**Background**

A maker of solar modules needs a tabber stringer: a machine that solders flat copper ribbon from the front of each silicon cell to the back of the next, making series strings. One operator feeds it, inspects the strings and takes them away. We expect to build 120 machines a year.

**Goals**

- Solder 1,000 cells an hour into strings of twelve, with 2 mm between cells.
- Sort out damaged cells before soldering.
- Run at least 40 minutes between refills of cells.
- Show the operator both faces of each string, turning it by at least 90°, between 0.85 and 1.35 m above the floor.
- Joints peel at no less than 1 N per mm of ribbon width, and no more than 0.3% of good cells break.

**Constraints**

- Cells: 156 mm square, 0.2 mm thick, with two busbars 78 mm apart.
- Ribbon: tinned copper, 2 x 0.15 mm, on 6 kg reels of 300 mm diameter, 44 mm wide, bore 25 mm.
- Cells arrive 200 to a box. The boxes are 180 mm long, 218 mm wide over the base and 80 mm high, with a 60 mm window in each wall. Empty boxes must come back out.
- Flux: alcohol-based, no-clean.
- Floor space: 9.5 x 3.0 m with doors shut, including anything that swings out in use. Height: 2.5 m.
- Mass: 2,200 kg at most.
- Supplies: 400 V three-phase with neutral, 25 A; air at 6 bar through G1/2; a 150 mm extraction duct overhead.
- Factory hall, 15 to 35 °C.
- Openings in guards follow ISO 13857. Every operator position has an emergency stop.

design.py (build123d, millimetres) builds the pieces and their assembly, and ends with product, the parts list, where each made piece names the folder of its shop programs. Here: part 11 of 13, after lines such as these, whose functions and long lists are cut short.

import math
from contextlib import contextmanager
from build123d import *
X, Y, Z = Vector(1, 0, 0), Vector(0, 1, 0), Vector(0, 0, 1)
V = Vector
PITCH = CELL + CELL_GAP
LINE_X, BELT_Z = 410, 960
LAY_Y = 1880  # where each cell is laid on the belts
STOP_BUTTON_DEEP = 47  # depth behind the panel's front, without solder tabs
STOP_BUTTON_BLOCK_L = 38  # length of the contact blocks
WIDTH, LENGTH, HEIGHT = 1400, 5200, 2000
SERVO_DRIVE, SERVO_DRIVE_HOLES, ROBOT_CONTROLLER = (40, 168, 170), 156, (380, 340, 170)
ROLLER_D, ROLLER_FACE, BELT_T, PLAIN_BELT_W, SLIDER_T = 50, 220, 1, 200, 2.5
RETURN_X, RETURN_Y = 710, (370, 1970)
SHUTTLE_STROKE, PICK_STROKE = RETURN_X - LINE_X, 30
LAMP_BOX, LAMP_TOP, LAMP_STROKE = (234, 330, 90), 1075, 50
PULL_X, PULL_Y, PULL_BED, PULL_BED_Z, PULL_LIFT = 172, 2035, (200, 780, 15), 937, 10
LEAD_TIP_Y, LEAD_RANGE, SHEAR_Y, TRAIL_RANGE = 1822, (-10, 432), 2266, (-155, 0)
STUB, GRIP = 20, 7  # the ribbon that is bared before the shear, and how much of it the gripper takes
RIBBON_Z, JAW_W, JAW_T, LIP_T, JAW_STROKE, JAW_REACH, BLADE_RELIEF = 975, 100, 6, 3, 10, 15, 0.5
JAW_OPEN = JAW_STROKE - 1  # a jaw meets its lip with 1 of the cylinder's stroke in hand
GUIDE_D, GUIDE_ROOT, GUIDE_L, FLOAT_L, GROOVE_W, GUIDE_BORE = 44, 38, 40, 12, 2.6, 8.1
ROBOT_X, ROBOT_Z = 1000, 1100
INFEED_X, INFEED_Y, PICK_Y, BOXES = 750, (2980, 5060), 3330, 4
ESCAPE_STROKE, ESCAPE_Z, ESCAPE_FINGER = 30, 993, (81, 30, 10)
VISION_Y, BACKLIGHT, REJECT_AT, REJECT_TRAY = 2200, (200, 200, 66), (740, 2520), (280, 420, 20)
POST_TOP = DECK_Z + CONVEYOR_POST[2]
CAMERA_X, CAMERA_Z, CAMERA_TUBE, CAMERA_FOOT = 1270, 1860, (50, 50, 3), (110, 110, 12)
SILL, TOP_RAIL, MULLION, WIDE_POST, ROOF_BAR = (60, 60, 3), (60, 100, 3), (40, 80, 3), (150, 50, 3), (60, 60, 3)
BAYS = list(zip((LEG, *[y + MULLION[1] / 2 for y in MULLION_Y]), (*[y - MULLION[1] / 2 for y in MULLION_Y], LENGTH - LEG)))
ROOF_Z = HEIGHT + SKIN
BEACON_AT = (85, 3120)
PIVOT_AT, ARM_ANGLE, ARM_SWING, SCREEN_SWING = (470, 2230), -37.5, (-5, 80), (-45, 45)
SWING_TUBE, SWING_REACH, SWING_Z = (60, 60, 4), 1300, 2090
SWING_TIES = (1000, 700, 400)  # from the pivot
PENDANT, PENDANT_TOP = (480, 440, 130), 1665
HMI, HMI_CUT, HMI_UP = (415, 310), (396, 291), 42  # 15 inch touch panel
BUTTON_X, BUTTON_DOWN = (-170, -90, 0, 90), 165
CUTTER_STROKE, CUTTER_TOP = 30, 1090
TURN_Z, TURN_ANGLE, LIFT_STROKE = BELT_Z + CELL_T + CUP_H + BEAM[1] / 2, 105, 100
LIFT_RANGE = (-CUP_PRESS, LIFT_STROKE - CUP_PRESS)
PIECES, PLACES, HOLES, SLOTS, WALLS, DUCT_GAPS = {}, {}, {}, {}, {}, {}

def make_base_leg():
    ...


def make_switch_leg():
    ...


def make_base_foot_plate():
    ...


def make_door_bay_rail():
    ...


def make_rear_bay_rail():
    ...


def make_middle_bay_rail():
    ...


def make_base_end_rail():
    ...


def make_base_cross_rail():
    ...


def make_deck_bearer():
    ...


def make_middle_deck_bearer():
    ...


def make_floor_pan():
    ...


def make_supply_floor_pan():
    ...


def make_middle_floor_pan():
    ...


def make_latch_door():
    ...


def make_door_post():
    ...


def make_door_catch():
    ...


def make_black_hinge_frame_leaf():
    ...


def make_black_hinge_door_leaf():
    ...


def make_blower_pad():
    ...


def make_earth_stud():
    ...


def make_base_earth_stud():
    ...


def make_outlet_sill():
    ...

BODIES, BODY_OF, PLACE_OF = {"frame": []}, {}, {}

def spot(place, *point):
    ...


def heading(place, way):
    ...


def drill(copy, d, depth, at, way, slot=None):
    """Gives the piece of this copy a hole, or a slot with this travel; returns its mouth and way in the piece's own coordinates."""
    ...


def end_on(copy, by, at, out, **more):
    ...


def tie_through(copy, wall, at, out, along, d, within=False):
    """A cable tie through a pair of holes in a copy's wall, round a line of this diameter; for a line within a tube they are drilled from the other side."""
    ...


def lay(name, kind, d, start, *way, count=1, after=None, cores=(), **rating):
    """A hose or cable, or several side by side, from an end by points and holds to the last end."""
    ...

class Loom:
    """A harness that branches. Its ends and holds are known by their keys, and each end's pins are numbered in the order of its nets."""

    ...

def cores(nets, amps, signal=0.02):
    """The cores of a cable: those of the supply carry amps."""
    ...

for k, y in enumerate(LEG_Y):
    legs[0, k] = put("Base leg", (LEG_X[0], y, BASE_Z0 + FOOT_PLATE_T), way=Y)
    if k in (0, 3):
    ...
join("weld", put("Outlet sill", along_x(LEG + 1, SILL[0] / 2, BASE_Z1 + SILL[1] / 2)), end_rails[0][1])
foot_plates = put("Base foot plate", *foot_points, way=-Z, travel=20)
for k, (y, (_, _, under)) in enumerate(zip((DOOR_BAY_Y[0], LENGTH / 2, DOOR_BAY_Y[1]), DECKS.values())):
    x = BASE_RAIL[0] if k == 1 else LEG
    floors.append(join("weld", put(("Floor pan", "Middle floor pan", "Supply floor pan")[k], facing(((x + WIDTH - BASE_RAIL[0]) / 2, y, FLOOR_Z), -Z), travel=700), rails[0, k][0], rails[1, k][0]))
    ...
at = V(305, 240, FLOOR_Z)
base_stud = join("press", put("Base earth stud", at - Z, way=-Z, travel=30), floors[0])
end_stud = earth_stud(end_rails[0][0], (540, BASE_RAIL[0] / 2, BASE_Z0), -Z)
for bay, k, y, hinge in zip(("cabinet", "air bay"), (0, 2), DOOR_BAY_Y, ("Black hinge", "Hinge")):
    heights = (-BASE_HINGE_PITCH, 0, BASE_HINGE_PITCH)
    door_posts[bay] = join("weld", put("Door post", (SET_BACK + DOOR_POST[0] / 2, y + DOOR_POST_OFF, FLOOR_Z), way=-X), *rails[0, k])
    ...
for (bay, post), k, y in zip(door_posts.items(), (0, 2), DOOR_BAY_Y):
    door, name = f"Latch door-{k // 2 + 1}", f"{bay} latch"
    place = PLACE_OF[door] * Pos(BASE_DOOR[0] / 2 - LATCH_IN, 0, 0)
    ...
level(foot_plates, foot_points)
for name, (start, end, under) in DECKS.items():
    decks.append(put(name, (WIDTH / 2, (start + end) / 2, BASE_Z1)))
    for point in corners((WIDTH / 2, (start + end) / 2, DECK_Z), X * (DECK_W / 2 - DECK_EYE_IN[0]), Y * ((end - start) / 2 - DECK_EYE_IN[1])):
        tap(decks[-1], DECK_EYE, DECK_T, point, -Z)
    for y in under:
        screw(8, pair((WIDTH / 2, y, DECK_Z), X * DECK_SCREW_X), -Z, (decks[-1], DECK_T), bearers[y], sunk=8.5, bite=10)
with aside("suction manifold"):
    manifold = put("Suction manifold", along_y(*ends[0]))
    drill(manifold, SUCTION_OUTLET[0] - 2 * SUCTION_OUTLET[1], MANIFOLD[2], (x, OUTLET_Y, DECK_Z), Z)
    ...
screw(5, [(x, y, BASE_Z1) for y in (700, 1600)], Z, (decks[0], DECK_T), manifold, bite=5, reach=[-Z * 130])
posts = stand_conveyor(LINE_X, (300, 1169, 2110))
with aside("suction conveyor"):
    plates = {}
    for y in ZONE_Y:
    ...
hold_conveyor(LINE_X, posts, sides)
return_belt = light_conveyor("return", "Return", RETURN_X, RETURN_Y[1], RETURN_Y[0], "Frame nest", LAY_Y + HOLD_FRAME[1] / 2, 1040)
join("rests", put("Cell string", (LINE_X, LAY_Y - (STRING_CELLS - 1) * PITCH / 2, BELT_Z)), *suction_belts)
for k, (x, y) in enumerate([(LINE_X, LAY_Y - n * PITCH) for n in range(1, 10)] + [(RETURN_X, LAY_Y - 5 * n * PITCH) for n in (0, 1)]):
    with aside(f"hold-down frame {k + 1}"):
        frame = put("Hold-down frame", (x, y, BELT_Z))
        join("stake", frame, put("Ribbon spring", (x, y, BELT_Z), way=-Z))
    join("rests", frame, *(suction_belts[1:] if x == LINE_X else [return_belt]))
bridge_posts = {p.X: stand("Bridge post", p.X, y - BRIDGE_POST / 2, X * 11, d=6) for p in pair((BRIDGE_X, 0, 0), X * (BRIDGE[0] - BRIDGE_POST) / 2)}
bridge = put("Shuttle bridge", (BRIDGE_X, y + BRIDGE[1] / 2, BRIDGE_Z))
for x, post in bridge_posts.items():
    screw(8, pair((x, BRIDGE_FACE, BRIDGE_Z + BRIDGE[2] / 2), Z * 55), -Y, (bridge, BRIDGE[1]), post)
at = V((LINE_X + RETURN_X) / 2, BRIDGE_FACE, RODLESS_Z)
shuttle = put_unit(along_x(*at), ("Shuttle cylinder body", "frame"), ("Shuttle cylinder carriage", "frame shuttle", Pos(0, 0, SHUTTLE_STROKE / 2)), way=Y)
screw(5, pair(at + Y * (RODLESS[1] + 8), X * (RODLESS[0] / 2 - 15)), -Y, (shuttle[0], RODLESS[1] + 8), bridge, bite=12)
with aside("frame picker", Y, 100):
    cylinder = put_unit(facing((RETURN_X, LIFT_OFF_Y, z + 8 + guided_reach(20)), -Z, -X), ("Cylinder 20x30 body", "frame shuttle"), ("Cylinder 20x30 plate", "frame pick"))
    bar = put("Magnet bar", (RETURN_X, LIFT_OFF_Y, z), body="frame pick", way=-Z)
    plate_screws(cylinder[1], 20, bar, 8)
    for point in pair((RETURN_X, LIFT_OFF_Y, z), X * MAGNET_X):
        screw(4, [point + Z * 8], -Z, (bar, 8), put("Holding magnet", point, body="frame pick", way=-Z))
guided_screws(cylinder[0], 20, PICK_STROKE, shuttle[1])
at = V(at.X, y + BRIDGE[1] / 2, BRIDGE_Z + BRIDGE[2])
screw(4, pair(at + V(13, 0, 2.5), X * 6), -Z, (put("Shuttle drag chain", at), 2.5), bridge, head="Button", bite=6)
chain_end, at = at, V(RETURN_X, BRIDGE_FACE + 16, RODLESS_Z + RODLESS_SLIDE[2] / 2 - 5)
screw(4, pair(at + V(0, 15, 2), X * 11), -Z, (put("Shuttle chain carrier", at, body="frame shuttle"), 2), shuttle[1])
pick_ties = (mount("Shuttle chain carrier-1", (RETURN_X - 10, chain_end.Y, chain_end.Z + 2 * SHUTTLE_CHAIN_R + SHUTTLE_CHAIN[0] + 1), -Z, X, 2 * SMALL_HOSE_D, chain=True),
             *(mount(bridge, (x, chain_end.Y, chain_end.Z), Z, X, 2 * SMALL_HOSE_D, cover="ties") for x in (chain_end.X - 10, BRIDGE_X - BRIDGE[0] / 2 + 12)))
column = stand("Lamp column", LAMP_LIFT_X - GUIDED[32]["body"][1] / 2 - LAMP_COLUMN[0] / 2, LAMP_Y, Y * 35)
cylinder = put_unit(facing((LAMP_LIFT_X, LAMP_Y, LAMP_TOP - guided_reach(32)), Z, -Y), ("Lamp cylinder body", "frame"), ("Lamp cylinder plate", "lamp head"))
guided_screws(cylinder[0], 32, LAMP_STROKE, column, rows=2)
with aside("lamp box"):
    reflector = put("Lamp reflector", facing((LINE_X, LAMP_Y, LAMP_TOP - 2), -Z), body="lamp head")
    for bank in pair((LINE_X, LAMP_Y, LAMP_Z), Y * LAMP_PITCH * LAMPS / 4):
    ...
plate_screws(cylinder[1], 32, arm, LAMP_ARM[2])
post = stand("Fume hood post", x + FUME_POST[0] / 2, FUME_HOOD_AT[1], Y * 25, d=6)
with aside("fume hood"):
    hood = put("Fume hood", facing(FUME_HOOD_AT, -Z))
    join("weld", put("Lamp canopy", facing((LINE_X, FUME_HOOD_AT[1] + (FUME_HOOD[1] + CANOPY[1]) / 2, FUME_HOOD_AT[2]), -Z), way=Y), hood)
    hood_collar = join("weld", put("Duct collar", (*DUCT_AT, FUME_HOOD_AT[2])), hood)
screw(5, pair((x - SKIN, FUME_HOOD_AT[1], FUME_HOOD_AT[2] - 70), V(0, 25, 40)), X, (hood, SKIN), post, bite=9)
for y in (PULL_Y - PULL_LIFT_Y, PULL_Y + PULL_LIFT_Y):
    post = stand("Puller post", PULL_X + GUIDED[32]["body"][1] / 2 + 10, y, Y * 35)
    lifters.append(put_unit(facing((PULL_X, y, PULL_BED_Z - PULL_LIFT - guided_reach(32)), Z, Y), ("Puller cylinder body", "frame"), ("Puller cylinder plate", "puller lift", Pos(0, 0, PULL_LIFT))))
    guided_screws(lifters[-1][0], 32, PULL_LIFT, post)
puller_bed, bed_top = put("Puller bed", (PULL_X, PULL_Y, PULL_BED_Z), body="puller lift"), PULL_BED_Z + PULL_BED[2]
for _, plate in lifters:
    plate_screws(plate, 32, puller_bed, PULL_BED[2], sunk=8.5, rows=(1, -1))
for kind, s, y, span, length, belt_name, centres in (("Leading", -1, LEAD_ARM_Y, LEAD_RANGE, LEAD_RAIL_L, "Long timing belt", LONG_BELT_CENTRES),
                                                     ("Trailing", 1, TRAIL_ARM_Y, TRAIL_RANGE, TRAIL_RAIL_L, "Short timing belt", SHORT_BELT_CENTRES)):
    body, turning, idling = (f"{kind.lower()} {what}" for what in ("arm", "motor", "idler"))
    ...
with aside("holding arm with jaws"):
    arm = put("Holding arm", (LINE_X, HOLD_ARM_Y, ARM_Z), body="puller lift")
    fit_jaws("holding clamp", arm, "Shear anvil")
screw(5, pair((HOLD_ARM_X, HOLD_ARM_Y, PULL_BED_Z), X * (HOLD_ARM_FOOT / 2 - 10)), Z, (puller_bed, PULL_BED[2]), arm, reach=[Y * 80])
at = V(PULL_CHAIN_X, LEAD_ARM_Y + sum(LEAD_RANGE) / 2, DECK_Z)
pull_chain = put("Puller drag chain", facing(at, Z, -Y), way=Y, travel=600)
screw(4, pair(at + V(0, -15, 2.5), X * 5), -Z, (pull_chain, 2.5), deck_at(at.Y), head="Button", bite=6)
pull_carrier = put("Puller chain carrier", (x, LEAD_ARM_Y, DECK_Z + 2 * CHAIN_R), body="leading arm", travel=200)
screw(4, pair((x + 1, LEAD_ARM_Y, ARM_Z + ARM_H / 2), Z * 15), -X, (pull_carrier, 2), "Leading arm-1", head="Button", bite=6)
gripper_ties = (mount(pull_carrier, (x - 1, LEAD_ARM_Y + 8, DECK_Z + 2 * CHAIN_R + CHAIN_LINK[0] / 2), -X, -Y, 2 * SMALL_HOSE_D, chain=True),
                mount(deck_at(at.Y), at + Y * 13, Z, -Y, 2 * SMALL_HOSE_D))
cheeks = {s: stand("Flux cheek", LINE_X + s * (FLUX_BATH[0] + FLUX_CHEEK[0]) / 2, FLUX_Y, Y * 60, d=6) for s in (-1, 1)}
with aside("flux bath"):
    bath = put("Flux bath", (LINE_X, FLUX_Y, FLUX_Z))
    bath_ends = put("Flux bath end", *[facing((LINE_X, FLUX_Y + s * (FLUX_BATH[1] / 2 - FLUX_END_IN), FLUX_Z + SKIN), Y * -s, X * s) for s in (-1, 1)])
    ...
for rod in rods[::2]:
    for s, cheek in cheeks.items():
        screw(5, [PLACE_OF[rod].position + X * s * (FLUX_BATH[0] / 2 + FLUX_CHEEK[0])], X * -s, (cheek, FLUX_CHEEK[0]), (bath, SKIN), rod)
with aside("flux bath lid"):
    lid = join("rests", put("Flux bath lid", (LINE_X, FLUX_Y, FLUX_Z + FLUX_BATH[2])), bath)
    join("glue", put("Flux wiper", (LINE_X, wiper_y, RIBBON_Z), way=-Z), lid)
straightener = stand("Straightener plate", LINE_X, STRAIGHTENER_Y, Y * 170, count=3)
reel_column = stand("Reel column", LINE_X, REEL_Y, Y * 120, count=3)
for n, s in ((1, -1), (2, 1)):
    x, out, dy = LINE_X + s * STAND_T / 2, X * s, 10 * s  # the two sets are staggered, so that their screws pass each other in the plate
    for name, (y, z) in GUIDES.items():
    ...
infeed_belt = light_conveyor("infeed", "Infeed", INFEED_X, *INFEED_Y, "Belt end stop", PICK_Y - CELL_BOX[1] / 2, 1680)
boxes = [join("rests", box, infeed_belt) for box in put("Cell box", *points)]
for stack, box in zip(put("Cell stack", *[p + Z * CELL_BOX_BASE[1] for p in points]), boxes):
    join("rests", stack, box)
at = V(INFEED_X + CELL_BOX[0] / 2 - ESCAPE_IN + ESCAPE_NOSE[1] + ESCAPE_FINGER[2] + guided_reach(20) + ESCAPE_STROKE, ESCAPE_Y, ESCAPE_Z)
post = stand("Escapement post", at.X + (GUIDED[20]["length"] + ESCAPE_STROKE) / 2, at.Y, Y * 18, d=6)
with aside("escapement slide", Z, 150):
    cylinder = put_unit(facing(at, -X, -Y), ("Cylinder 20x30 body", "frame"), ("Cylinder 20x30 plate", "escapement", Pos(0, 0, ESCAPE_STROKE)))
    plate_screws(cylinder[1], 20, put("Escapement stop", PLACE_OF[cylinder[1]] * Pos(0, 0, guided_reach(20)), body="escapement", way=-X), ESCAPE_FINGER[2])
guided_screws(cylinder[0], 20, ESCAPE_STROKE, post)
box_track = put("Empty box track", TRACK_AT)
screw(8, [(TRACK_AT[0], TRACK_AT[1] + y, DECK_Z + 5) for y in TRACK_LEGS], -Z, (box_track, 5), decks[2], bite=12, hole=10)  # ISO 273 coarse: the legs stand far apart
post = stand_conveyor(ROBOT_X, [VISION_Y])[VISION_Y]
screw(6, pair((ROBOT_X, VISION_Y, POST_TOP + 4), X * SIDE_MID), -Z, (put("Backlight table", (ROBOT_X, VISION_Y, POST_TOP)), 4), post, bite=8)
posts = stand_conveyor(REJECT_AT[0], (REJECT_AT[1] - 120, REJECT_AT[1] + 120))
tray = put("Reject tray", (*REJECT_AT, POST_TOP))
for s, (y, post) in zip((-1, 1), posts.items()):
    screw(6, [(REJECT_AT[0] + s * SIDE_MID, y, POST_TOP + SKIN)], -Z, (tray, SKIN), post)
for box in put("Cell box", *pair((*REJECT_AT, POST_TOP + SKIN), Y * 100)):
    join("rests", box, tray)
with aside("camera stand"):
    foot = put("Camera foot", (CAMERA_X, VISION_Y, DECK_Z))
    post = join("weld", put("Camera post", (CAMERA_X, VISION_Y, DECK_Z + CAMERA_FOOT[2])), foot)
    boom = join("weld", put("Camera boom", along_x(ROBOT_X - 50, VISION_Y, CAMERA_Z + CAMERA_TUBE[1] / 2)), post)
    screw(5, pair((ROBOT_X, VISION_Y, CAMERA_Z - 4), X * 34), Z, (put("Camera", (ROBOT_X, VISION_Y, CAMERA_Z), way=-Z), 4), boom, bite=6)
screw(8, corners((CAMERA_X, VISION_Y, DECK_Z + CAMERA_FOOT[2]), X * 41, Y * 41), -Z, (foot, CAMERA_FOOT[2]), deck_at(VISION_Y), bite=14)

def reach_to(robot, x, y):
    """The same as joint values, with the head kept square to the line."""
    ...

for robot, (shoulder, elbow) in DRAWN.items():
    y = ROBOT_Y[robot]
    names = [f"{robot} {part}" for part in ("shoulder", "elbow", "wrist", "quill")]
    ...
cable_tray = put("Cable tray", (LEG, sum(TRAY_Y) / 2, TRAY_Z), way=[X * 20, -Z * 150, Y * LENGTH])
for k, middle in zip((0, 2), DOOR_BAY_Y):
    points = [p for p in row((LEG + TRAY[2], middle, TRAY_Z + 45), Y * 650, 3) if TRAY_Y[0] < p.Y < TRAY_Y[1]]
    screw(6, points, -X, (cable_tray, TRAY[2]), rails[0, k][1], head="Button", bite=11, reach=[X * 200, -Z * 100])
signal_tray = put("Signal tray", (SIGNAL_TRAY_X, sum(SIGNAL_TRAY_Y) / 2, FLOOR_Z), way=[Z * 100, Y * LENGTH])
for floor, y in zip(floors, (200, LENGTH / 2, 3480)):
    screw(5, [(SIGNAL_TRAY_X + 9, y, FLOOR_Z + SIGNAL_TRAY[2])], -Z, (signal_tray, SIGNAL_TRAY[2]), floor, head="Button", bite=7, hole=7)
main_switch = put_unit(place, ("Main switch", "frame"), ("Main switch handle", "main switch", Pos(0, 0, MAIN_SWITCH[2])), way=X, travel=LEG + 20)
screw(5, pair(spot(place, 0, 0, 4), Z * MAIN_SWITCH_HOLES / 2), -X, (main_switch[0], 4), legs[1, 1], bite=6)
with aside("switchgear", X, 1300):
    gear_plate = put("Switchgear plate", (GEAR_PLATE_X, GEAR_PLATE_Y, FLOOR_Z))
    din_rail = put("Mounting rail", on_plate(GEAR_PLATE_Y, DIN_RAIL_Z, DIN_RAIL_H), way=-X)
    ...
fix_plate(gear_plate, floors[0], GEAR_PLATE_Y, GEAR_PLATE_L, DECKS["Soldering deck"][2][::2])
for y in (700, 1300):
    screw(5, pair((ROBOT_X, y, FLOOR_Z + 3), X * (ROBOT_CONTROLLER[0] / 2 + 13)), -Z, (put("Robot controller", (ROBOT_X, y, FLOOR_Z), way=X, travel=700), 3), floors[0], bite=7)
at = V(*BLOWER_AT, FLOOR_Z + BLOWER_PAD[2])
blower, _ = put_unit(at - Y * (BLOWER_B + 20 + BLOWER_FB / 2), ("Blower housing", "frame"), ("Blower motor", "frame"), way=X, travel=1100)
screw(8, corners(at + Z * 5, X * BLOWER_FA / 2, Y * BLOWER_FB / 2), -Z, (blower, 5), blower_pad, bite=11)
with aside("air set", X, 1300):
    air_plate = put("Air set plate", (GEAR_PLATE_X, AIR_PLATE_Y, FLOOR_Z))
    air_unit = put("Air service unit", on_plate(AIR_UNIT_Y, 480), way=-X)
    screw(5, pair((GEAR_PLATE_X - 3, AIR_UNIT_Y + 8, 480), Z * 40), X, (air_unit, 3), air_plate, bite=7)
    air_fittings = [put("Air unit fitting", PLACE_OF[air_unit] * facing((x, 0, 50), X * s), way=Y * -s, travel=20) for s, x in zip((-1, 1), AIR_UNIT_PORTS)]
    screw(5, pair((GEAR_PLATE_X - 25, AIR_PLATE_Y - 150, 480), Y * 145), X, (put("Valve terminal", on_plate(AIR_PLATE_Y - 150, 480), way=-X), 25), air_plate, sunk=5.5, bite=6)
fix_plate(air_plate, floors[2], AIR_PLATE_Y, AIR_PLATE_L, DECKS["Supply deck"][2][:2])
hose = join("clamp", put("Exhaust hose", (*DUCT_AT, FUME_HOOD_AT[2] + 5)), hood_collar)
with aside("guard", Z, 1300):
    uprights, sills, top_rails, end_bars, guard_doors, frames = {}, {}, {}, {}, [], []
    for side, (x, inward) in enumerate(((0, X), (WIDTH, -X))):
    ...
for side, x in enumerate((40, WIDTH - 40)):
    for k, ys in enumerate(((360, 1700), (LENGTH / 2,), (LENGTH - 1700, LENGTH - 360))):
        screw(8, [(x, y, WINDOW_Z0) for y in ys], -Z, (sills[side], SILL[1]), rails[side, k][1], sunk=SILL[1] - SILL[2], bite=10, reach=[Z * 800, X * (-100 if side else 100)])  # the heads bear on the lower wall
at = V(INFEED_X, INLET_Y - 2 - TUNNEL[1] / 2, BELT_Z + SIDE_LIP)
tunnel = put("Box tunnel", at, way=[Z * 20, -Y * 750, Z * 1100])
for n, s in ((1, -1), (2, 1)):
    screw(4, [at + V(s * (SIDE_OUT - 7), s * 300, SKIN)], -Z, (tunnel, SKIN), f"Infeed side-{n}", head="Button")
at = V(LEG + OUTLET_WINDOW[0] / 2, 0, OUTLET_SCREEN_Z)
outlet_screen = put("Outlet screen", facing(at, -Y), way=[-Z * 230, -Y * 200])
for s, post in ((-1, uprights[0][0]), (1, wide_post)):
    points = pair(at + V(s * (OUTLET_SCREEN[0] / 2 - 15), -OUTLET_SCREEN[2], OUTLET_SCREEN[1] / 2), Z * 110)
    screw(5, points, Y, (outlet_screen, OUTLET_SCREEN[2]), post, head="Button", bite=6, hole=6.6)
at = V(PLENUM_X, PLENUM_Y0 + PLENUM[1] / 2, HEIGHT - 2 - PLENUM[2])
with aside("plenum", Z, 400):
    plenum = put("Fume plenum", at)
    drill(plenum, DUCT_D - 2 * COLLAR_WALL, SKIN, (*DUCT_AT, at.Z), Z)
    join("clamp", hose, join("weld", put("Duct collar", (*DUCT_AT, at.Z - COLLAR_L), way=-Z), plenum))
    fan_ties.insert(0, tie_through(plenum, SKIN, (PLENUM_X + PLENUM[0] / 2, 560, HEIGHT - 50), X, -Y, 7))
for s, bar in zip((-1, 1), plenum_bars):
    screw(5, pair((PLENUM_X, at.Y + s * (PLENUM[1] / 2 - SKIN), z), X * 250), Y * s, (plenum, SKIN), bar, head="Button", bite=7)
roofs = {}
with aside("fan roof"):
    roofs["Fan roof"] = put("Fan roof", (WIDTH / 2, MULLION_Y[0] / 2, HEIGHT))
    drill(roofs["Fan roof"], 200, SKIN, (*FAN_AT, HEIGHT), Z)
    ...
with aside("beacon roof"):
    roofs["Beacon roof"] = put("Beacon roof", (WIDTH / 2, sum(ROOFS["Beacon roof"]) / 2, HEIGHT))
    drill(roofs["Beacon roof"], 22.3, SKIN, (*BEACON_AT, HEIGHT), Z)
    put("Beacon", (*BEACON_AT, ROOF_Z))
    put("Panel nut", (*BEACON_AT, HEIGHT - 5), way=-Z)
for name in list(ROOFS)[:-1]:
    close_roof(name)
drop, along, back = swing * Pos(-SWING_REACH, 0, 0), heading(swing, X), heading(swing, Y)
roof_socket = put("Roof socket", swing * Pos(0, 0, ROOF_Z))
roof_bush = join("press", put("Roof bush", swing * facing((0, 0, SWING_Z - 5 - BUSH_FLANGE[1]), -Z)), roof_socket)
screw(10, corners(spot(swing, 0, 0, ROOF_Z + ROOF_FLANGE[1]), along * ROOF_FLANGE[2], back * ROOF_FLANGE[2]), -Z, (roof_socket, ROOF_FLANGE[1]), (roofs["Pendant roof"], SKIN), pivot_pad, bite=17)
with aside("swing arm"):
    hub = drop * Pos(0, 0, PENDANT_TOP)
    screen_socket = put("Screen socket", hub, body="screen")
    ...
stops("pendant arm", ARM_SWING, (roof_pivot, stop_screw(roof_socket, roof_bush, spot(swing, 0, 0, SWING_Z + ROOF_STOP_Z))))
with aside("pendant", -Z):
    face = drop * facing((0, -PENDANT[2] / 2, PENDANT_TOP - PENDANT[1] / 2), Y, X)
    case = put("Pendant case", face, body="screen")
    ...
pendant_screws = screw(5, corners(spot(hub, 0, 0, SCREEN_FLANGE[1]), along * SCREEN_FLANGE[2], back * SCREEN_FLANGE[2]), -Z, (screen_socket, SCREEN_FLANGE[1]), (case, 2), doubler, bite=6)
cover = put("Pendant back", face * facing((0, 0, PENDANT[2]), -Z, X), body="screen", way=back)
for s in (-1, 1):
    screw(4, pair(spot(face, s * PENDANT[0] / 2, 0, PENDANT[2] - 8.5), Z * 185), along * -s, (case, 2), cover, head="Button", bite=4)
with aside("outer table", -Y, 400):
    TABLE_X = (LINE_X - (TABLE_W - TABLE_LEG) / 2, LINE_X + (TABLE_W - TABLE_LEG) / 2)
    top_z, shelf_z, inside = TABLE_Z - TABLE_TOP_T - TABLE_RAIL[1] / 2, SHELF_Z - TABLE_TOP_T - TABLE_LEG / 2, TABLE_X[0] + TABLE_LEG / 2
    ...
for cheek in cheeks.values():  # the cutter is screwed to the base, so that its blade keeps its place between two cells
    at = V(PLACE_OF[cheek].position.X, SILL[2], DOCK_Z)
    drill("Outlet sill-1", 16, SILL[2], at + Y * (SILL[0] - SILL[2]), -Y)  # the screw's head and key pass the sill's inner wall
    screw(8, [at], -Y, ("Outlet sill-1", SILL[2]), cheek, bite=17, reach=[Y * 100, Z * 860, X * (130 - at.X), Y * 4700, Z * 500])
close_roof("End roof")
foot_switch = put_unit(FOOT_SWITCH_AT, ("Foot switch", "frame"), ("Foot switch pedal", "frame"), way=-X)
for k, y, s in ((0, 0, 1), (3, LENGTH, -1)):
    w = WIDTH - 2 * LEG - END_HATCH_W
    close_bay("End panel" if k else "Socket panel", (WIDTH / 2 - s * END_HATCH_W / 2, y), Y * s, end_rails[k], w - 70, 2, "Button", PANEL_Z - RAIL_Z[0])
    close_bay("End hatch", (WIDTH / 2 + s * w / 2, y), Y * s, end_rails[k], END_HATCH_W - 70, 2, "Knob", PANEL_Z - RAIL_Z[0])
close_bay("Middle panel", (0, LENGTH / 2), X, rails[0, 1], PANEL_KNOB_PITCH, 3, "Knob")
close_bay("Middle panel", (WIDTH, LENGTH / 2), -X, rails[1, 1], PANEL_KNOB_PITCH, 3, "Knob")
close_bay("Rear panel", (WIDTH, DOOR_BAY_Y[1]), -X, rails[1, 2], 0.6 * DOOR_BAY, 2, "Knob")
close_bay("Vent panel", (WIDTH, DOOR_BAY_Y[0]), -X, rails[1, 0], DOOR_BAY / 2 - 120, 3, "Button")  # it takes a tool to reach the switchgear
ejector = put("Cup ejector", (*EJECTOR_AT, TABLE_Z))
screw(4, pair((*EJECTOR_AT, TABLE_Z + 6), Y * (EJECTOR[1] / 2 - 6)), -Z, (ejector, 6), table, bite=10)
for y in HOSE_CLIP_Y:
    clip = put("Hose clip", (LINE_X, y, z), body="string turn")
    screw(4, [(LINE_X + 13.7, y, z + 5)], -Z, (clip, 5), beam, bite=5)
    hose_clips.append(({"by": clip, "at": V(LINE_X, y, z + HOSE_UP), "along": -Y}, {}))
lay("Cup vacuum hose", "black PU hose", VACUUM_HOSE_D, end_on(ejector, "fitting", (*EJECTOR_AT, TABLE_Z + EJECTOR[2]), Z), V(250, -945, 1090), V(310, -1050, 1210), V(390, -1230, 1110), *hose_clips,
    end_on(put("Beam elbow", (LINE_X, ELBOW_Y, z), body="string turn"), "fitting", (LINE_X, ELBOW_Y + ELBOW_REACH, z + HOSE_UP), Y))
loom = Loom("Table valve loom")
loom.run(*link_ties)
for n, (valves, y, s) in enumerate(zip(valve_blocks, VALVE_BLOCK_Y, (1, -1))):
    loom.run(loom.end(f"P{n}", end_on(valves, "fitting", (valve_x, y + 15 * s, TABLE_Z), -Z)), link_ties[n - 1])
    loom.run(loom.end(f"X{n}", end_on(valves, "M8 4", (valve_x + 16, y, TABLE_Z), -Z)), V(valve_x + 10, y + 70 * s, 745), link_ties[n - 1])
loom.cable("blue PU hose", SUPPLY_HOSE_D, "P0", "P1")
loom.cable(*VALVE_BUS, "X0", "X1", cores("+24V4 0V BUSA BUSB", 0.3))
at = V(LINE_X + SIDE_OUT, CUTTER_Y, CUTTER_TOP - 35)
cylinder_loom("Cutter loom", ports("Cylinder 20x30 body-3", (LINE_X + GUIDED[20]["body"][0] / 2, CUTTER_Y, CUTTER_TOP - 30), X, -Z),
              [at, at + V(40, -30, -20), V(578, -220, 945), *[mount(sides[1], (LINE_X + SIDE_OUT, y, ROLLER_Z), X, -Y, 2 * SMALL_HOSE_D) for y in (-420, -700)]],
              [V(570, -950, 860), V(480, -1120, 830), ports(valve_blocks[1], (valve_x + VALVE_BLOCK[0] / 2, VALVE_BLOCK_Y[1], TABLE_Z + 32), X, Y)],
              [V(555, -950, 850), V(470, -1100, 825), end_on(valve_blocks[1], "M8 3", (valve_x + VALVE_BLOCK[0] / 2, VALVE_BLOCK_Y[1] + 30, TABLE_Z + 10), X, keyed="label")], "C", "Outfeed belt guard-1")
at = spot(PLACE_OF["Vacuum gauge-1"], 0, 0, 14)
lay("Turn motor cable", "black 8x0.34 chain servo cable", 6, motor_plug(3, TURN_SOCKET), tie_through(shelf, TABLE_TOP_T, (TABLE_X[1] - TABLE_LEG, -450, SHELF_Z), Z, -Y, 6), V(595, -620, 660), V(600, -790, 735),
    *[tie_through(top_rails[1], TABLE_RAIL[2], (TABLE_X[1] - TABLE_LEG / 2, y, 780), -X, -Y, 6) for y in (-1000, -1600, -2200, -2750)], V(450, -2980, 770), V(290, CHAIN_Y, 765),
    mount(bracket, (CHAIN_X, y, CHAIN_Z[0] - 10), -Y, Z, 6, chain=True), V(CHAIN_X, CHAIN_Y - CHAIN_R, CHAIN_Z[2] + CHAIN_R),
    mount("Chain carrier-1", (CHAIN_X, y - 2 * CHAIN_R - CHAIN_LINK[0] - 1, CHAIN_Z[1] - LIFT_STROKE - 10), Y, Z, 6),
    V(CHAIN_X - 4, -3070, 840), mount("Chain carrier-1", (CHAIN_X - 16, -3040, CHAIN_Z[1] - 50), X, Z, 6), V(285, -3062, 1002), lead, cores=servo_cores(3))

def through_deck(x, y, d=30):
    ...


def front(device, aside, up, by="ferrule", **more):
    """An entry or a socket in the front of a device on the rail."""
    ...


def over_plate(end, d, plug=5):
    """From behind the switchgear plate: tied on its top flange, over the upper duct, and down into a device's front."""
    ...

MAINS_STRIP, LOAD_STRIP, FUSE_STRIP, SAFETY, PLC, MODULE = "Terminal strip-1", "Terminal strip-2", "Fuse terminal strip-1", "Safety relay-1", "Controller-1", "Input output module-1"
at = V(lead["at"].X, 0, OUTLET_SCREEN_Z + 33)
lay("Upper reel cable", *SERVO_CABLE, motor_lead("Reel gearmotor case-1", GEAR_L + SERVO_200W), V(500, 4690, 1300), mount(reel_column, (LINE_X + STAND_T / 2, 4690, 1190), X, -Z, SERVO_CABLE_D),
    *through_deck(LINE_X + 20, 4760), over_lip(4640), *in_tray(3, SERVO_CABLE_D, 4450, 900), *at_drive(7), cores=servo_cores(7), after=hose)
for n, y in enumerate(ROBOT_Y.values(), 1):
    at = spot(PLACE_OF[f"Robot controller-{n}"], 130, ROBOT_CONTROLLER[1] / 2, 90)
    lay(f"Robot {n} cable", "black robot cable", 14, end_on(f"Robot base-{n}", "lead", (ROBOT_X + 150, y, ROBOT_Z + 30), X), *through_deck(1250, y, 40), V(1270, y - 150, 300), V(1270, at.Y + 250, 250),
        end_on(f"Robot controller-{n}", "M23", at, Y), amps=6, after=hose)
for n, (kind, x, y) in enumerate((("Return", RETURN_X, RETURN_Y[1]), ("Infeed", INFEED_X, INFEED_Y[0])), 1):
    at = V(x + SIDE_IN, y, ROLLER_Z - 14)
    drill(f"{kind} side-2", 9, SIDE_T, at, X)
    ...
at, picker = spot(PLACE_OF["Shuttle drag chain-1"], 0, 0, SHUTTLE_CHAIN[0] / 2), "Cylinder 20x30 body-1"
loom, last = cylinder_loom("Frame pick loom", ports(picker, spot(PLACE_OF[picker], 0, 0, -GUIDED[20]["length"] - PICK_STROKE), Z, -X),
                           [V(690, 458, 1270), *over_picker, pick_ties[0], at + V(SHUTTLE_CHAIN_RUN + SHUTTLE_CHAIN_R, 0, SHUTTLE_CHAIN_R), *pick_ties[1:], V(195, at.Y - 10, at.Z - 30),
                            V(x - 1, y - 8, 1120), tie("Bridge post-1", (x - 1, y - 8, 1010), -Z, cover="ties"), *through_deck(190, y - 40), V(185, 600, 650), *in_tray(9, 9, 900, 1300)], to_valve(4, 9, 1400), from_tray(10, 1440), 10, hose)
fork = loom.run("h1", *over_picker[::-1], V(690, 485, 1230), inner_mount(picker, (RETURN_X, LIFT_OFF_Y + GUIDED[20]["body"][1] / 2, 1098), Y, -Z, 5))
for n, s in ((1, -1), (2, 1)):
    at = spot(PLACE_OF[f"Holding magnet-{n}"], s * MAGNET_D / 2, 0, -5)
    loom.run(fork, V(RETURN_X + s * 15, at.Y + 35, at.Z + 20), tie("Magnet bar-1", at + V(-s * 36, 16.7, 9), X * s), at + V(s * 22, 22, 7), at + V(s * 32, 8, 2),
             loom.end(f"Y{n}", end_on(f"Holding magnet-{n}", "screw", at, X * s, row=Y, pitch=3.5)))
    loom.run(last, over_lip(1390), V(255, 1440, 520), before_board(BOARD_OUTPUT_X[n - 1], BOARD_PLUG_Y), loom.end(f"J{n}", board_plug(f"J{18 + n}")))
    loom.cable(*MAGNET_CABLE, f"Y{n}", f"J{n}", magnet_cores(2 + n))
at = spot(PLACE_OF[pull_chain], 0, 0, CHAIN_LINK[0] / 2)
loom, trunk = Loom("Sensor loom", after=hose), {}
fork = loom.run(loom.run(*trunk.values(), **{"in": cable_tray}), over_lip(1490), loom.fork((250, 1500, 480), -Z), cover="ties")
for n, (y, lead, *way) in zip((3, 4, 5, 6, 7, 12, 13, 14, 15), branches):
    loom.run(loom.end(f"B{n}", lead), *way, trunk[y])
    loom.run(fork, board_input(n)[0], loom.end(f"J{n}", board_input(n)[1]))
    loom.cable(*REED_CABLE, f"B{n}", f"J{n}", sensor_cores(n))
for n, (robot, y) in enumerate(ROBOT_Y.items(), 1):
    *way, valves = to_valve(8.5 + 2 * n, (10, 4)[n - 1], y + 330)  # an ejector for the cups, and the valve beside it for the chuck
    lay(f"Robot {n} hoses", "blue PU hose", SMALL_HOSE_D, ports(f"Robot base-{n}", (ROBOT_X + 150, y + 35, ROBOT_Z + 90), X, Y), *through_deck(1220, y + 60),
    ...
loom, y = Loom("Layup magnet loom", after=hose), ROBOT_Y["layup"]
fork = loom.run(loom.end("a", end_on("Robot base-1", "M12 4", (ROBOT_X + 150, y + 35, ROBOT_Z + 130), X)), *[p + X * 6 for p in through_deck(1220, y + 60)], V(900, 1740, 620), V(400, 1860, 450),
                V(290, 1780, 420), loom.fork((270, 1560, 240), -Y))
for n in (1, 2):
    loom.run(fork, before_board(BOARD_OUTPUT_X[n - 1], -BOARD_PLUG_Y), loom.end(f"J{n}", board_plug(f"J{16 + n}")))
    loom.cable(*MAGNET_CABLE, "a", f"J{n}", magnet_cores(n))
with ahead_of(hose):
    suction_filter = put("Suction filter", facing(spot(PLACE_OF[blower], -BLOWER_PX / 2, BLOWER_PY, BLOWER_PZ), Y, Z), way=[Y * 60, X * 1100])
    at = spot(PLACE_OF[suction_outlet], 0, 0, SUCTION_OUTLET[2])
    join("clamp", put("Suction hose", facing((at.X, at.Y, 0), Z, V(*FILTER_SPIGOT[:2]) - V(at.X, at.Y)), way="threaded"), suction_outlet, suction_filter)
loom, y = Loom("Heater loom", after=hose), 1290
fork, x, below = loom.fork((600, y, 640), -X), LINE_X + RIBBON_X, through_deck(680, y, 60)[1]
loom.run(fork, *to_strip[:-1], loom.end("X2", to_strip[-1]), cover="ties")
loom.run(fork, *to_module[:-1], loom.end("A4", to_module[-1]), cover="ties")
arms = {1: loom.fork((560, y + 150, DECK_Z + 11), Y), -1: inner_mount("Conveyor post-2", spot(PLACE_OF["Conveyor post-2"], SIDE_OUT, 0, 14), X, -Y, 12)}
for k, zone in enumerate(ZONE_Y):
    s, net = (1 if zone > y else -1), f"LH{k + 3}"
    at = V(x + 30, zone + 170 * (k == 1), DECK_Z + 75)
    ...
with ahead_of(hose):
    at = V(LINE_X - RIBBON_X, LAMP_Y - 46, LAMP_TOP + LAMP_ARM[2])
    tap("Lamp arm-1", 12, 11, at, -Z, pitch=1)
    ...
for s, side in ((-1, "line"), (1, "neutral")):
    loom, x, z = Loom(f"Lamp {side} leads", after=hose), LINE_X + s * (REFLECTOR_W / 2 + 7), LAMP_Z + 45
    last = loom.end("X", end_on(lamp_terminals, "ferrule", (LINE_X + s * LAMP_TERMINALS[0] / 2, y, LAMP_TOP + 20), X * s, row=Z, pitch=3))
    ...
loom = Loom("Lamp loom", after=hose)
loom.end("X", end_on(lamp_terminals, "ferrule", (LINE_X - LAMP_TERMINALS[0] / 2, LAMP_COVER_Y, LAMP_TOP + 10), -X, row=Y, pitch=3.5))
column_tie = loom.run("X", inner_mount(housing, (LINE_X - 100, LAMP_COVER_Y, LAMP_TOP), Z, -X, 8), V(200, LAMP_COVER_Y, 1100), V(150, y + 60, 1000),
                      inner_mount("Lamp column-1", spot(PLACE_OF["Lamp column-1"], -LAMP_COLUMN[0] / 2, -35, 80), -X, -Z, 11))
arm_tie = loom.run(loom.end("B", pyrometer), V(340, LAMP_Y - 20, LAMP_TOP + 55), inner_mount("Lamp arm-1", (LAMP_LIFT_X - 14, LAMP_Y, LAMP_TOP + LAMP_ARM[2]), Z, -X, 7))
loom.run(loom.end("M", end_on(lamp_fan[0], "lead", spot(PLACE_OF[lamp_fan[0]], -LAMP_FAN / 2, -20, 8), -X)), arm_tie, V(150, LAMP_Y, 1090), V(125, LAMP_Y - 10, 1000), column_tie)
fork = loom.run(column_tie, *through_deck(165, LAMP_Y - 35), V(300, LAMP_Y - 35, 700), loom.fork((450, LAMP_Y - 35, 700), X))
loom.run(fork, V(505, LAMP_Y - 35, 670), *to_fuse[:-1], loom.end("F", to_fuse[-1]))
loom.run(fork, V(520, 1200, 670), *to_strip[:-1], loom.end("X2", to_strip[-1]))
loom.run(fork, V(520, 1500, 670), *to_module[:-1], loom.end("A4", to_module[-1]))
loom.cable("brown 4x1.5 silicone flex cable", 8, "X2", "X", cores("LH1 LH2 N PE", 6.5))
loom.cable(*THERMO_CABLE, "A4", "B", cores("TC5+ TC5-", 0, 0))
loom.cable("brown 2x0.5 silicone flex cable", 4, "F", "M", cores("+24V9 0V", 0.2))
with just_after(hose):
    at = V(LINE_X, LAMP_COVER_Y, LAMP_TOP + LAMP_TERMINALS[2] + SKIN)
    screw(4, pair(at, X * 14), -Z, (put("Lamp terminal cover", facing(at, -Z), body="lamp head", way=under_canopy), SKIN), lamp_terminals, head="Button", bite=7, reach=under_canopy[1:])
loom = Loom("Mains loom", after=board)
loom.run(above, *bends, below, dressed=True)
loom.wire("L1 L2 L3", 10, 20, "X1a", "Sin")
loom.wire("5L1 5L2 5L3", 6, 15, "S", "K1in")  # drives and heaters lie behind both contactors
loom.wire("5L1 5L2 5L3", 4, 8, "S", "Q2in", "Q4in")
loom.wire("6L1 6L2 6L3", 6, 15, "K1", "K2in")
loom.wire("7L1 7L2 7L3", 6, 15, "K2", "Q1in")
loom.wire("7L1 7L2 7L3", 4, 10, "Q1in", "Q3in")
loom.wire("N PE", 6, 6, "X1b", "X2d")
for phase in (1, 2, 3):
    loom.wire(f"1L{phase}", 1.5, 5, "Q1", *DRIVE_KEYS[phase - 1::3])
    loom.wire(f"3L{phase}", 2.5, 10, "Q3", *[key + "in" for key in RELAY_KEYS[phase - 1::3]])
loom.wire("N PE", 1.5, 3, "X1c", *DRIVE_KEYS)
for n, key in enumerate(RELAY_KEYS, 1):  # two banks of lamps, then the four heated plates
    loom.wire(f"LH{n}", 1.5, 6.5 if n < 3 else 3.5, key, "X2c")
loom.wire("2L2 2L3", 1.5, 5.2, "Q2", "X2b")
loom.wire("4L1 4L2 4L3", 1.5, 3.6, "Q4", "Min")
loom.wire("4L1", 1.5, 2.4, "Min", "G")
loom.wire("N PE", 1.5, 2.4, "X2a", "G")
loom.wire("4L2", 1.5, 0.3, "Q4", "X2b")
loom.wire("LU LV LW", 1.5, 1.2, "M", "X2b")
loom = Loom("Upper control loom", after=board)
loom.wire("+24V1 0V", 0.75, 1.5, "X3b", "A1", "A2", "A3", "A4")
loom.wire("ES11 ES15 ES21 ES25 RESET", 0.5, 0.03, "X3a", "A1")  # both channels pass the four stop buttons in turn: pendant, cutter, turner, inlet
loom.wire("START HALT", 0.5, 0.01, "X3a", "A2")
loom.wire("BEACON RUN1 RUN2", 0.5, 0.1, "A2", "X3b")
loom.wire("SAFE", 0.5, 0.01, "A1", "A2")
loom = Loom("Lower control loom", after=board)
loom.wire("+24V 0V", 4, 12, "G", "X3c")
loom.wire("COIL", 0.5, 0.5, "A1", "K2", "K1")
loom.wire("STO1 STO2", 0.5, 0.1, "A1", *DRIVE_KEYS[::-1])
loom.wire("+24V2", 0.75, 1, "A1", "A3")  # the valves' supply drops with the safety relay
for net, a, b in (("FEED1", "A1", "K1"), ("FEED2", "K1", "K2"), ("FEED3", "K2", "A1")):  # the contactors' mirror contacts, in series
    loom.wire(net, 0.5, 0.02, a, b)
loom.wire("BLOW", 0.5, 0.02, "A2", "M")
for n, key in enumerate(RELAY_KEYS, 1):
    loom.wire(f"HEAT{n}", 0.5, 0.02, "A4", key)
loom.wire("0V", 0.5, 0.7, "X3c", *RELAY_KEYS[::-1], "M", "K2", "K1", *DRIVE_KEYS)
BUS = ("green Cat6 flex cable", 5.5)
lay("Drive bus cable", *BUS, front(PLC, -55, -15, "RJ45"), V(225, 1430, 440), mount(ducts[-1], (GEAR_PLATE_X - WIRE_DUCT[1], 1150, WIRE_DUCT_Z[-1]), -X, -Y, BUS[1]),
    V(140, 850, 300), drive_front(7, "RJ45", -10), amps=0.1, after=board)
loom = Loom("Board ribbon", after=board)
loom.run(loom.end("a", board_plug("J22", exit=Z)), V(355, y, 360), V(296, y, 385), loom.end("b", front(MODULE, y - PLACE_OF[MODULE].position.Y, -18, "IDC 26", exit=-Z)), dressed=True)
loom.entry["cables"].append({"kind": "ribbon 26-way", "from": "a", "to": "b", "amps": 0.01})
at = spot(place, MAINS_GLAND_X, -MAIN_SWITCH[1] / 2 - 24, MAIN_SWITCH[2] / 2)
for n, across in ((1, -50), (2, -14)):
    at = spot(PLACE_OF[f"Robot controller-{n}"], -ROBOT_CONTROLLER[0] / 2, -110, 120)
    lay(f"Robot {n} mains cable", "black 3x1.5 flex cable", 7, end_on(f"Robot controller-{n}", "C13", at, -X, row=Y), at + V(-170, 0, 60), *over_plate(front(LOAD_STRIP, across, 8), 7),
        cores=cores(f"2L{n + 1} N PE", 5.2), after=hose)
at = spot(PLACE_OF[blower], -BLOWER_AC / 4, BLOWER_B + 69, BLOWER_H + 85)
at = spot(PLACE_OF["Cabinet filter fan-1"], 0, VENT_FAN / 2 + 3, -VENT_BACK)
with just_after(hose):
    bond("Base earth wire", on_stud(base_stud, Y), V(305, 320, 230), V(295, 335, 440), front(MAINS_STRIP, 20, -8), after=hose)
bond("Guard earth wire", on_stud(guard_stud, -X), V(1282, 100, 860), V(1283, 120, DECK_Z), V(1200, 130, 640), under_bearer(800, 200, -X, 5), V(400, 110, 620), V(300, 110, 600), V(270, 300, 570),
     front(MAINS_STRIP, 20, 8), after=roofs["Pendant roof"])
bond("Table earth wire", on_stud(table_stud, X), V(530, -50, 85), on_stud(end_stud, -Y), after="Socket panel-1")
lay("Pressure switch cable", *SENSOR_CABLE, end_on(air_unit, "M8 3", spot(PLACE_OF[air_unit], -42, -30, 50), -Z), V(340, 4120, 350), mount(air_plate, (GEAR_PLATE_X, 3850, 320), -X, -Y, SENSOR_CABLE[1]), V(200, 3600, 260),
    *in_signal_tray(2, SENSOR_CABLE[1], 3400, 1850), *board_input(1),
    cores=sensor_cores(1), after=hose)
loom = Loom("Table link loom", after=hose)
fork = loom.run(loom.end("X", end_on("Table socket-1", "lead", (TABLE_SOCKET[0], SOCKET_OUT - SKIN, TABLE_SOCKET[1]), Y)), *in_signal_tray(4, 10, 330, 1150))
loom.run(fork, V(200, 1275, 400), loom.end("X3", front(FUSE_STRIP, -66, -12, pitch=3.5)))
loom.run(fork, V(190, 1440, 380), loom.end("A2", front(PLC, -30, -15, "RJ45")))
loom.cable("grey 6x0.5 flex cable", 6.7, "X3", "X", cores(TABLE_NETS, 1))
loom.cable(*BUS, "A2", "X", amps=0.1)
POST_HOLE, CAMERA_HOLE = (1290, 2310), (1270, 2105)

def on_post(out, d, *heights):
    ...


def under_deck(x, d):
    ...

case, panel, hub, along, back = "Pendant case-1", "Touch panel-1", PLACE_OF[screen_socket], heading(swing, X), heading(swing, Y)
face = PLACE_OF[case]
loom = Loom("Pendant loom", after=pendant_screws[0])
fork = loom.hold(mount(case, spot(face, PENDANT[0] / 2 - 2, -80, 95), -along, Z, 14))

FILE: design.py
loom.run(fork, spot(face, 200, -5, 105), spot(face, 150, -15, 100), loom.end("bus", end_on(panel, "RJ45", spot(face, 100, -15, 87), along, row=Z)))
loom.run(fork, spot(face, 222, 60, 85), loom.end("split", {"by": "strip", "at": spot(face, 190, 135, 85), "along": -along, "body": "screen"}))
loom.run("split", spot(face, 150, 140, 60), loom.end("P", end_on(panel, "ferrule", spot(face, 140, HMI_CUT[1] / 2 - 1 - HMI_UP, 50), -Z, row=along, pitch=5)))
loom.run("split", spot(face, 100, 120, 50), loom.end("S0", end_on("Stop button contacts-1", "ferrule", spot(face, BUTTON_X[-1], BUTTON_DOWN - STOP_BUTTON_BLOCK_L / 2, STOP_BUTTON_DEEP - 8), Z, row=along, pitch=5)))
onward = loom.run("split", loom.fork(spot(face, 50, 150, 90), -along))
for n, x in enumerate(BUTTON_X[:-1], 1):
    loom.run(onward, spot(face, x + 15, BUTTON_DOWN - 4 * n, 85), loom.end(f"S{n}", end_on(f"Push button-{n}", "ferrule", spot(face, x, BUTTON_DOWN, 45), back, row=along, pitch=8)))
top, middle = spot(hub, 0, 0, 0), SWING_Z + SWING_TUBE[0] / 2
at = V(*PIVOT_AT, SWING_Z + SWING_TUBE[0] - SWING_TUBE[2])  # it is tied in the arm, so that each swivel twists its own length
arm_ties = [tie_through("Swing arm-1", SWING_TUBE[2], at - along * far, -Z, along, 15, within=True) for far in SWING_TIES]
fork = loom.run(fork, spot(face, 170, -185, 98), spot(face, 40, -190, 95), top, V(top.X, top.Y, SWING_Z - 80), V(top.X, top.Y, middle) + along * 90, *arm_ties, V(*PIVOT_AT, middle) - along * 90,
                V(*PIVOT_AT, SWING_Z - 30), V(*PIVOT_AT, HEIGHT - 30), V(PIVOT_AT[0] + 80, PIVOT_AT[1] - 40, HEIGHT - 95), *pendant_ties, V(1290, 2160, 1900), *on_post(X, 14, 1720, 1350, 1000),
                *[p + X * 10 for p in through_deck(*POST_HOLE, 60)], V(1230, 2150, 610), under_deck(800, 14))
loom.run(fork, V(520, 1330, 660), *over_plate(front(FUSE_STRIP, -40, 12), 9)[:-1], loom.end("X3", front(FUSE_STRIP, -40, 12)))
loom.run(fork, *over_plate(front(PLC, -15, 15, "RJ45"), BUS[1], 22)[:-1], loom.end("A2", front(PLC, -15, 15, "RJ45")))
loom.cable("grey 12x0.5 flex cable", 9, "X3", "split", cores("+24V5 0V PE ES11 ES12 ES21 ES22 START HALT RESET", 1.9))
loom.cable(*BUS, "A2", "bus", amps=0.1)
loom.wire("+24V5 0V PE", 0.5, 1.9, "split", "P")
loom.wire("ES11 ES12 ES21 ES22", 0.5, 0.03, "split", "S0")
loom.wire("+24V5", 0.5, 0.03, "P", "S3", "S2", "S1")
for n, net in enumerate(("START", "HALT", "RESET"), 1):
    loom.wire(net, 0.5, 0.01, "split", f"S{n}")
lay("Keyboard cable", "black USB cable", 4, end_on("Keyboard-1", "lead", spot(PLACE_OF["Keyboard-1"], 150, 60, 0), heading(PLACE_OF["Keyboard-1"], -Z)), spot(face, 150, 320, 10), spot(face, 150, PENDANT[1] / 2, 92),
    end_on(panel, "USB-A", spot(face, 175, HMI_CUT[1] / 2 - 1 - HMI_UP, 40), -Z, row=along), amps=0.1, after=pendant_screws[0])
drill(key_shelf, 20, 2, spot(PLACE_OF["Keyboard-1"], 150, 60, 0), heading(PLACE_OF["Keyboard-1"], -Z))

# The six door switches lie in series; their cables run inside the top rails and one roof bar
loom, forks, cross_y = Loom("Guard loom", after=roofs["Pendant roof"]), {}, PLACE_OF[roof_bars[1]].position.Y
for side, (rail, inward) in enumerate(zip(guard_rails, (X, -X))):
    x, wall = PLACE_OF[rail].position.X, TOP_RAIL[2]
    for k in range(3):
        at = spot(PLACE_OF[f"Door safety switch-{3 * side + k + 1}"], -5, 0, 25)
        drill(rail, 20, wall, at, Z)
        loom.end(f"B{side}{k}", end_on(f"Door safety switch-{3 * side + k + 1}", "ferrule", at, Z, row=Y, pitch=2.5))
    forks[side] = loom.fork((x, cross_y, HEIGHT - ROOF_BAR[1] / 2), Y)
    for k, (start, end) in enumerate(BAYS[:3]):
        loom.run(forks[side], V(x, (start + end) / 2 + (60, 25, -60)[k], HEIGHT - 55), f"B{side}{k}", **{"in": rail})
    drill(rail, 40, wall, (x + inward.X * TOP_RAIL[0] / 2, cross_y, HEIGHT - ROOF_BAR[1] / 2), -inward)
loom.run(forks[0], V(90, cross_y, HEIGHT - 30), V(WIDTH - 90, cross_y, HEIGHT - 30), forks[1])
at = V(TOP_RAIL[0], BEACON_AT[1] - 70, HEIGHT - 60)
drill(guard_rails[0], 20, TOP_RAIL[2], at, -X)
loom.run(forks[0], at + V(-30, -60, 0), at, at + V(35, 35, -5), loom.end("H", end_on("Beacon-1", "ferrule", (*BEACON_AT, ROOF_Z - 14), -Z, row=Y, pitch=5)))
at = V(WIDTH - TOP_RAIL[0], cross_y + 60, HEIGHT - 70)
drill(guard_rails[1], 30, TOP_RAIL[2], at, X)
fork = loom.run(forks[1], at + V(35, -40, 0), at, at + V(-55, -40, -60), *on_post(Y, 8, 1650, 1300, 950), *[p - X * 14 for p in through_deck(*POST_HOLE, 60)], V(1150, 2150, 630), under_deck(740, 8))
loom.run(fork, *over_plate(front(SAFETY, 0, 15), 4.8)[:-1], loom.end("A1", front(SAFETY, 0, 15)))
loom.run(fork, *over_plate(front(FUSE_STRIP, 30, 12), 4.2)[:-1], loom.end("X3", front(FUSE_STRIP, 30, 12)))
chain = ("A1", "B10", "B11", "B12", "B00", "B01", "B02")
for n, (a, b) in enumerate(zip(chain, chain[1:]), 1):
    loom.cable("yellow 4x0.25 flex cable", 4.8, a, b, cores(f"+24V1 0V DOOR{n}A DOOR{n}B", 0.3))
loom.cable("grey 2x0.25 flex cable", 4.2, "X3", "H", cores("BEACON 0V", 0.1, 0.1))

loom = Loom("Camera loom", after=hose)
fork = loom.run(loom.end("B", end_on("Camera-1", "M12 8", (ROBOT_X + 25, VISION_Y, CAMERA_Z - 40), X)), V(1200, VISION_Y - 25, CAMERA_Z - 50), *on_post(-Y, 9, 1600, 1250, 900),
                *through_deck(*CAMERA_HOLE), V(1150, 2000, 640), under_deck(860, 9))
loom.run(fork, *over_plate(front(PLC, 15, 15, "RJ45"), BUS[1], 22)[:-1], loom.end("A2", front(PLC, 15, 15, "RJ45")))
loom.run(fork, *over_plate(front(FUSE_STRIP, 5, 12), 8)[:-1], loom.end("X3", front(FUSE_STRIP, 5, 12)))
loom.run(loom.end("E", end_on("Backlight table-1", "M8 3", (ROBOT_X + BACKLIGHT[0] / 2, VISION_Y, POST_TOP + 30), X)), *through_deck(1190, VISION_Y), V(1100, 2050, 620), fork)
loom.cable(*BUS, "A2", "B", amps=0.1)
loom.cable("grey 2x0.5 flex cable", 4.8, "X3", "B", cores("+24V6 0V", 0.5))
loom.cable("grey 2x0.5 flex cable", 4.8, "X3", "E", cores("+24V6 0V", 0.85))

# Bus and safe torque off, looped through both robot controllers
for name, kind, by, y, start, plug, rating in (("bus", BUS, "RJ45", 110, front(PLC, 45, 15, "RJ45"), 22, dict(amps=0.1)),
                                               ("stop", ("yellow 4x0.25 flex cable", 4.8), "M12 4", 20, front(SAFETY, 0, -15), 25, dict(cores=cores("STO1 STO2 0V READY", 0.05)))):
    first, second, last = (end_on(f"Robot controller-{n}", by, spot(PLACE_OF[f"Robot controller-{n}"], -ROBOT_CONTROLLER[0] / 2, y, z), -X, row=Y) for n, z in ((2, 120), (2, 50), (1, 50)))
    lay(f"Robot {name} cable", *kind, first, first["at"] + V(-150, 30, 70), *over_plate(start, kind[1], plug), after=hose, **rating)
    lay(f"Robot {name} link", *kind, second, (second["at"] + last["at"]) / 2 + V(-110 - y / 2, 0, -45), last, after=hose, **rating)


# ---- One cell's cycle; meanwhile one finished string is lifted and turned, and the next is parted and run out
INDEX = round(math.degrees(PITCH / (ROLLER_D / 2 + BELT_T / 2)))
TUCKED = -90  # the layup robot folds its elbow to pass the fume hood and its canopy


def ribbon_over(length, **rollers):
    """How far the guide rollers of both ribbons turn, each its own way, as this length passes."""
    return {f"{name} roller {n}": way * round(math.degrees(2 * length / GUIDE_ROOT)) for name, way in rollers.items() for n in (1, 2)}


SHOW = [{"light": True, "seconds": 0.2}] + [{"move": move, "seconds": seconds} for seconds, move in (
    (0.3, {"layup elbow": TUCKED, "loading quill": -150, "lamp head": LAMP_STROKE, "infeed belt": INDEX, "holding clamp": JAW_OPEN}),
    (0.4, {"layup shoulder": -100}),
    (0.7, {**reach_to("layup", ROBOT_X, VISION_Y), "leading arm": SHEAR_Y - STUB + GRIP - LEAD_TIP_Y, "frame shuttle": -SHUTTLE_STROKE, "string lift": LIFT_RANGE[1]}),
    (0.3, {"layup quill": -194, "loading quill": 0, "gripper": JAW_OPEN, "frame pick": PICK_STROKE, "string cutter": CUTTER_STROKE}),
    (0.3, {"layup quill": 0, "frame pick": 0, "string cutter": 0, "escapement": -ESCAPE_STROKE, "holding clamp": 0}),
    (0.8, {**reach_to("layup", LINE_X, LAY_Y), "suction belt": INDEX, "outfeed drive": 2 * INDEX, "return belt": -INDEX, "frame shuttle": 0, "string turn": TURN_ANGLE}),
    (0.5, {**reach_to("loading", ROBOT_X, VISION_Y), "layup quill": -199, "lamp head": 0}),
    (0.3, {"layup quill": 0, "loading quill": -194, "escapement": 0}),
    (0.6, {**reach_to("layup", RETURN_X, LAY_Y), "loading quill": 0, "leading arm": 150, "dancer 1": 150, "dancer 2": 150, **ribbon_over(300, exit=1, feed=-1)}),
    (0.2, {"ribbon clamp": JAW_OPEN}),
    (0.6, {**reach_to("loading", INFEED_X, PICK_Y), "leading arm": 0, "trailing arm": -150, "string turn": 0}),
    (0.2, {"puller lift": -PULL_LIFT}),
    (0.2, {"ribbon shear": JAW_STROKE}),
    (0.2, {"ribbon shear": 0, "gripper": 0, "leading arm": LEAD_RANGE[0]}),
    (0.8, {"layup shoulder": 0, "layup elbow": TUCKED, "layup wrist": 0, "puller lift": 0, "trailing arm": -STUB, "reel 1": 145, "reel 2": 145, "dancer 1": 0, "dancer 2": 0, "string lift": 0,
           **ribbon_over(300, entry=1)}),
    (0.1, {"holding clamp": JAW_OPEN}),
    (0.3, {"layup elbow": 0, "ribbon clamp": 0, "trailing arm": 0, "leading arm": 0}),
)]


def copies(name, piece):
    return [place * piece for place in PLACES[name]]


if __name__ == "__main__":
    assembly = Compound(children=[
        *copies("Base leg", make_base_leg()),  # Base leg
        *copies("Base end rail", make_base_end_rail()),  # Base end rail
        *copies("Door bay rail", make_door_bay_rail()),  # Door bay rail
        *copies("Rear bay rail", make_rear_bay_rail()),  # Rear bay rail
        *copies("Base cross rail", make_base_cross_rail()),  # Base cross rail
        *copies("Switch leg", make_switch_leg()),  # Switch leg
        *copies("Middle bay rail", make_middle_bay_rail()),  # Middle bay rail
        *copies("Outlet sill", make_outlet_sill()),  # Outlet sill
        *copies("Base foot plate", make_base_foot_plate()),  # Base foot plate
        *copies("Floor pan", make_floor_pan()),  # Floor pan
        *copies("Deck bearer", make_deck_bearer()),  # Deck bearer
        *copies("Middle floor pan", make_middle_floor_pan()),  # Middle floor pan
        *copies("Blower pad", make_blower_pad()),  # Blower pad
        *copies("Middle deck bearer", make_middle_deck_bearer()),  # Middle deck bearer
        *copies("Supply floor pan", make_supply_floor_pan()),  # Supply floor pan
        *copies("Base earth stud", make_base_earth_stud()),  # Base earth stud
        *copies("Earth stud", make_earth_stud()),  # Earth stud
        *copies("Door post", make_door_post()),  # Door post
        *copies("Door catch", make_door_catch()),  # Door catch
        *copies("Latch door", make_latch_door()),  # Latch door
        *copies("Black hinge frame leaf", make_black_hinge_frame_leaf()),  # Black hinge frame leaf
        *copies("Black hinge door leaf", make_black_hinge_door_leaf()),  # Black hinge door leaf
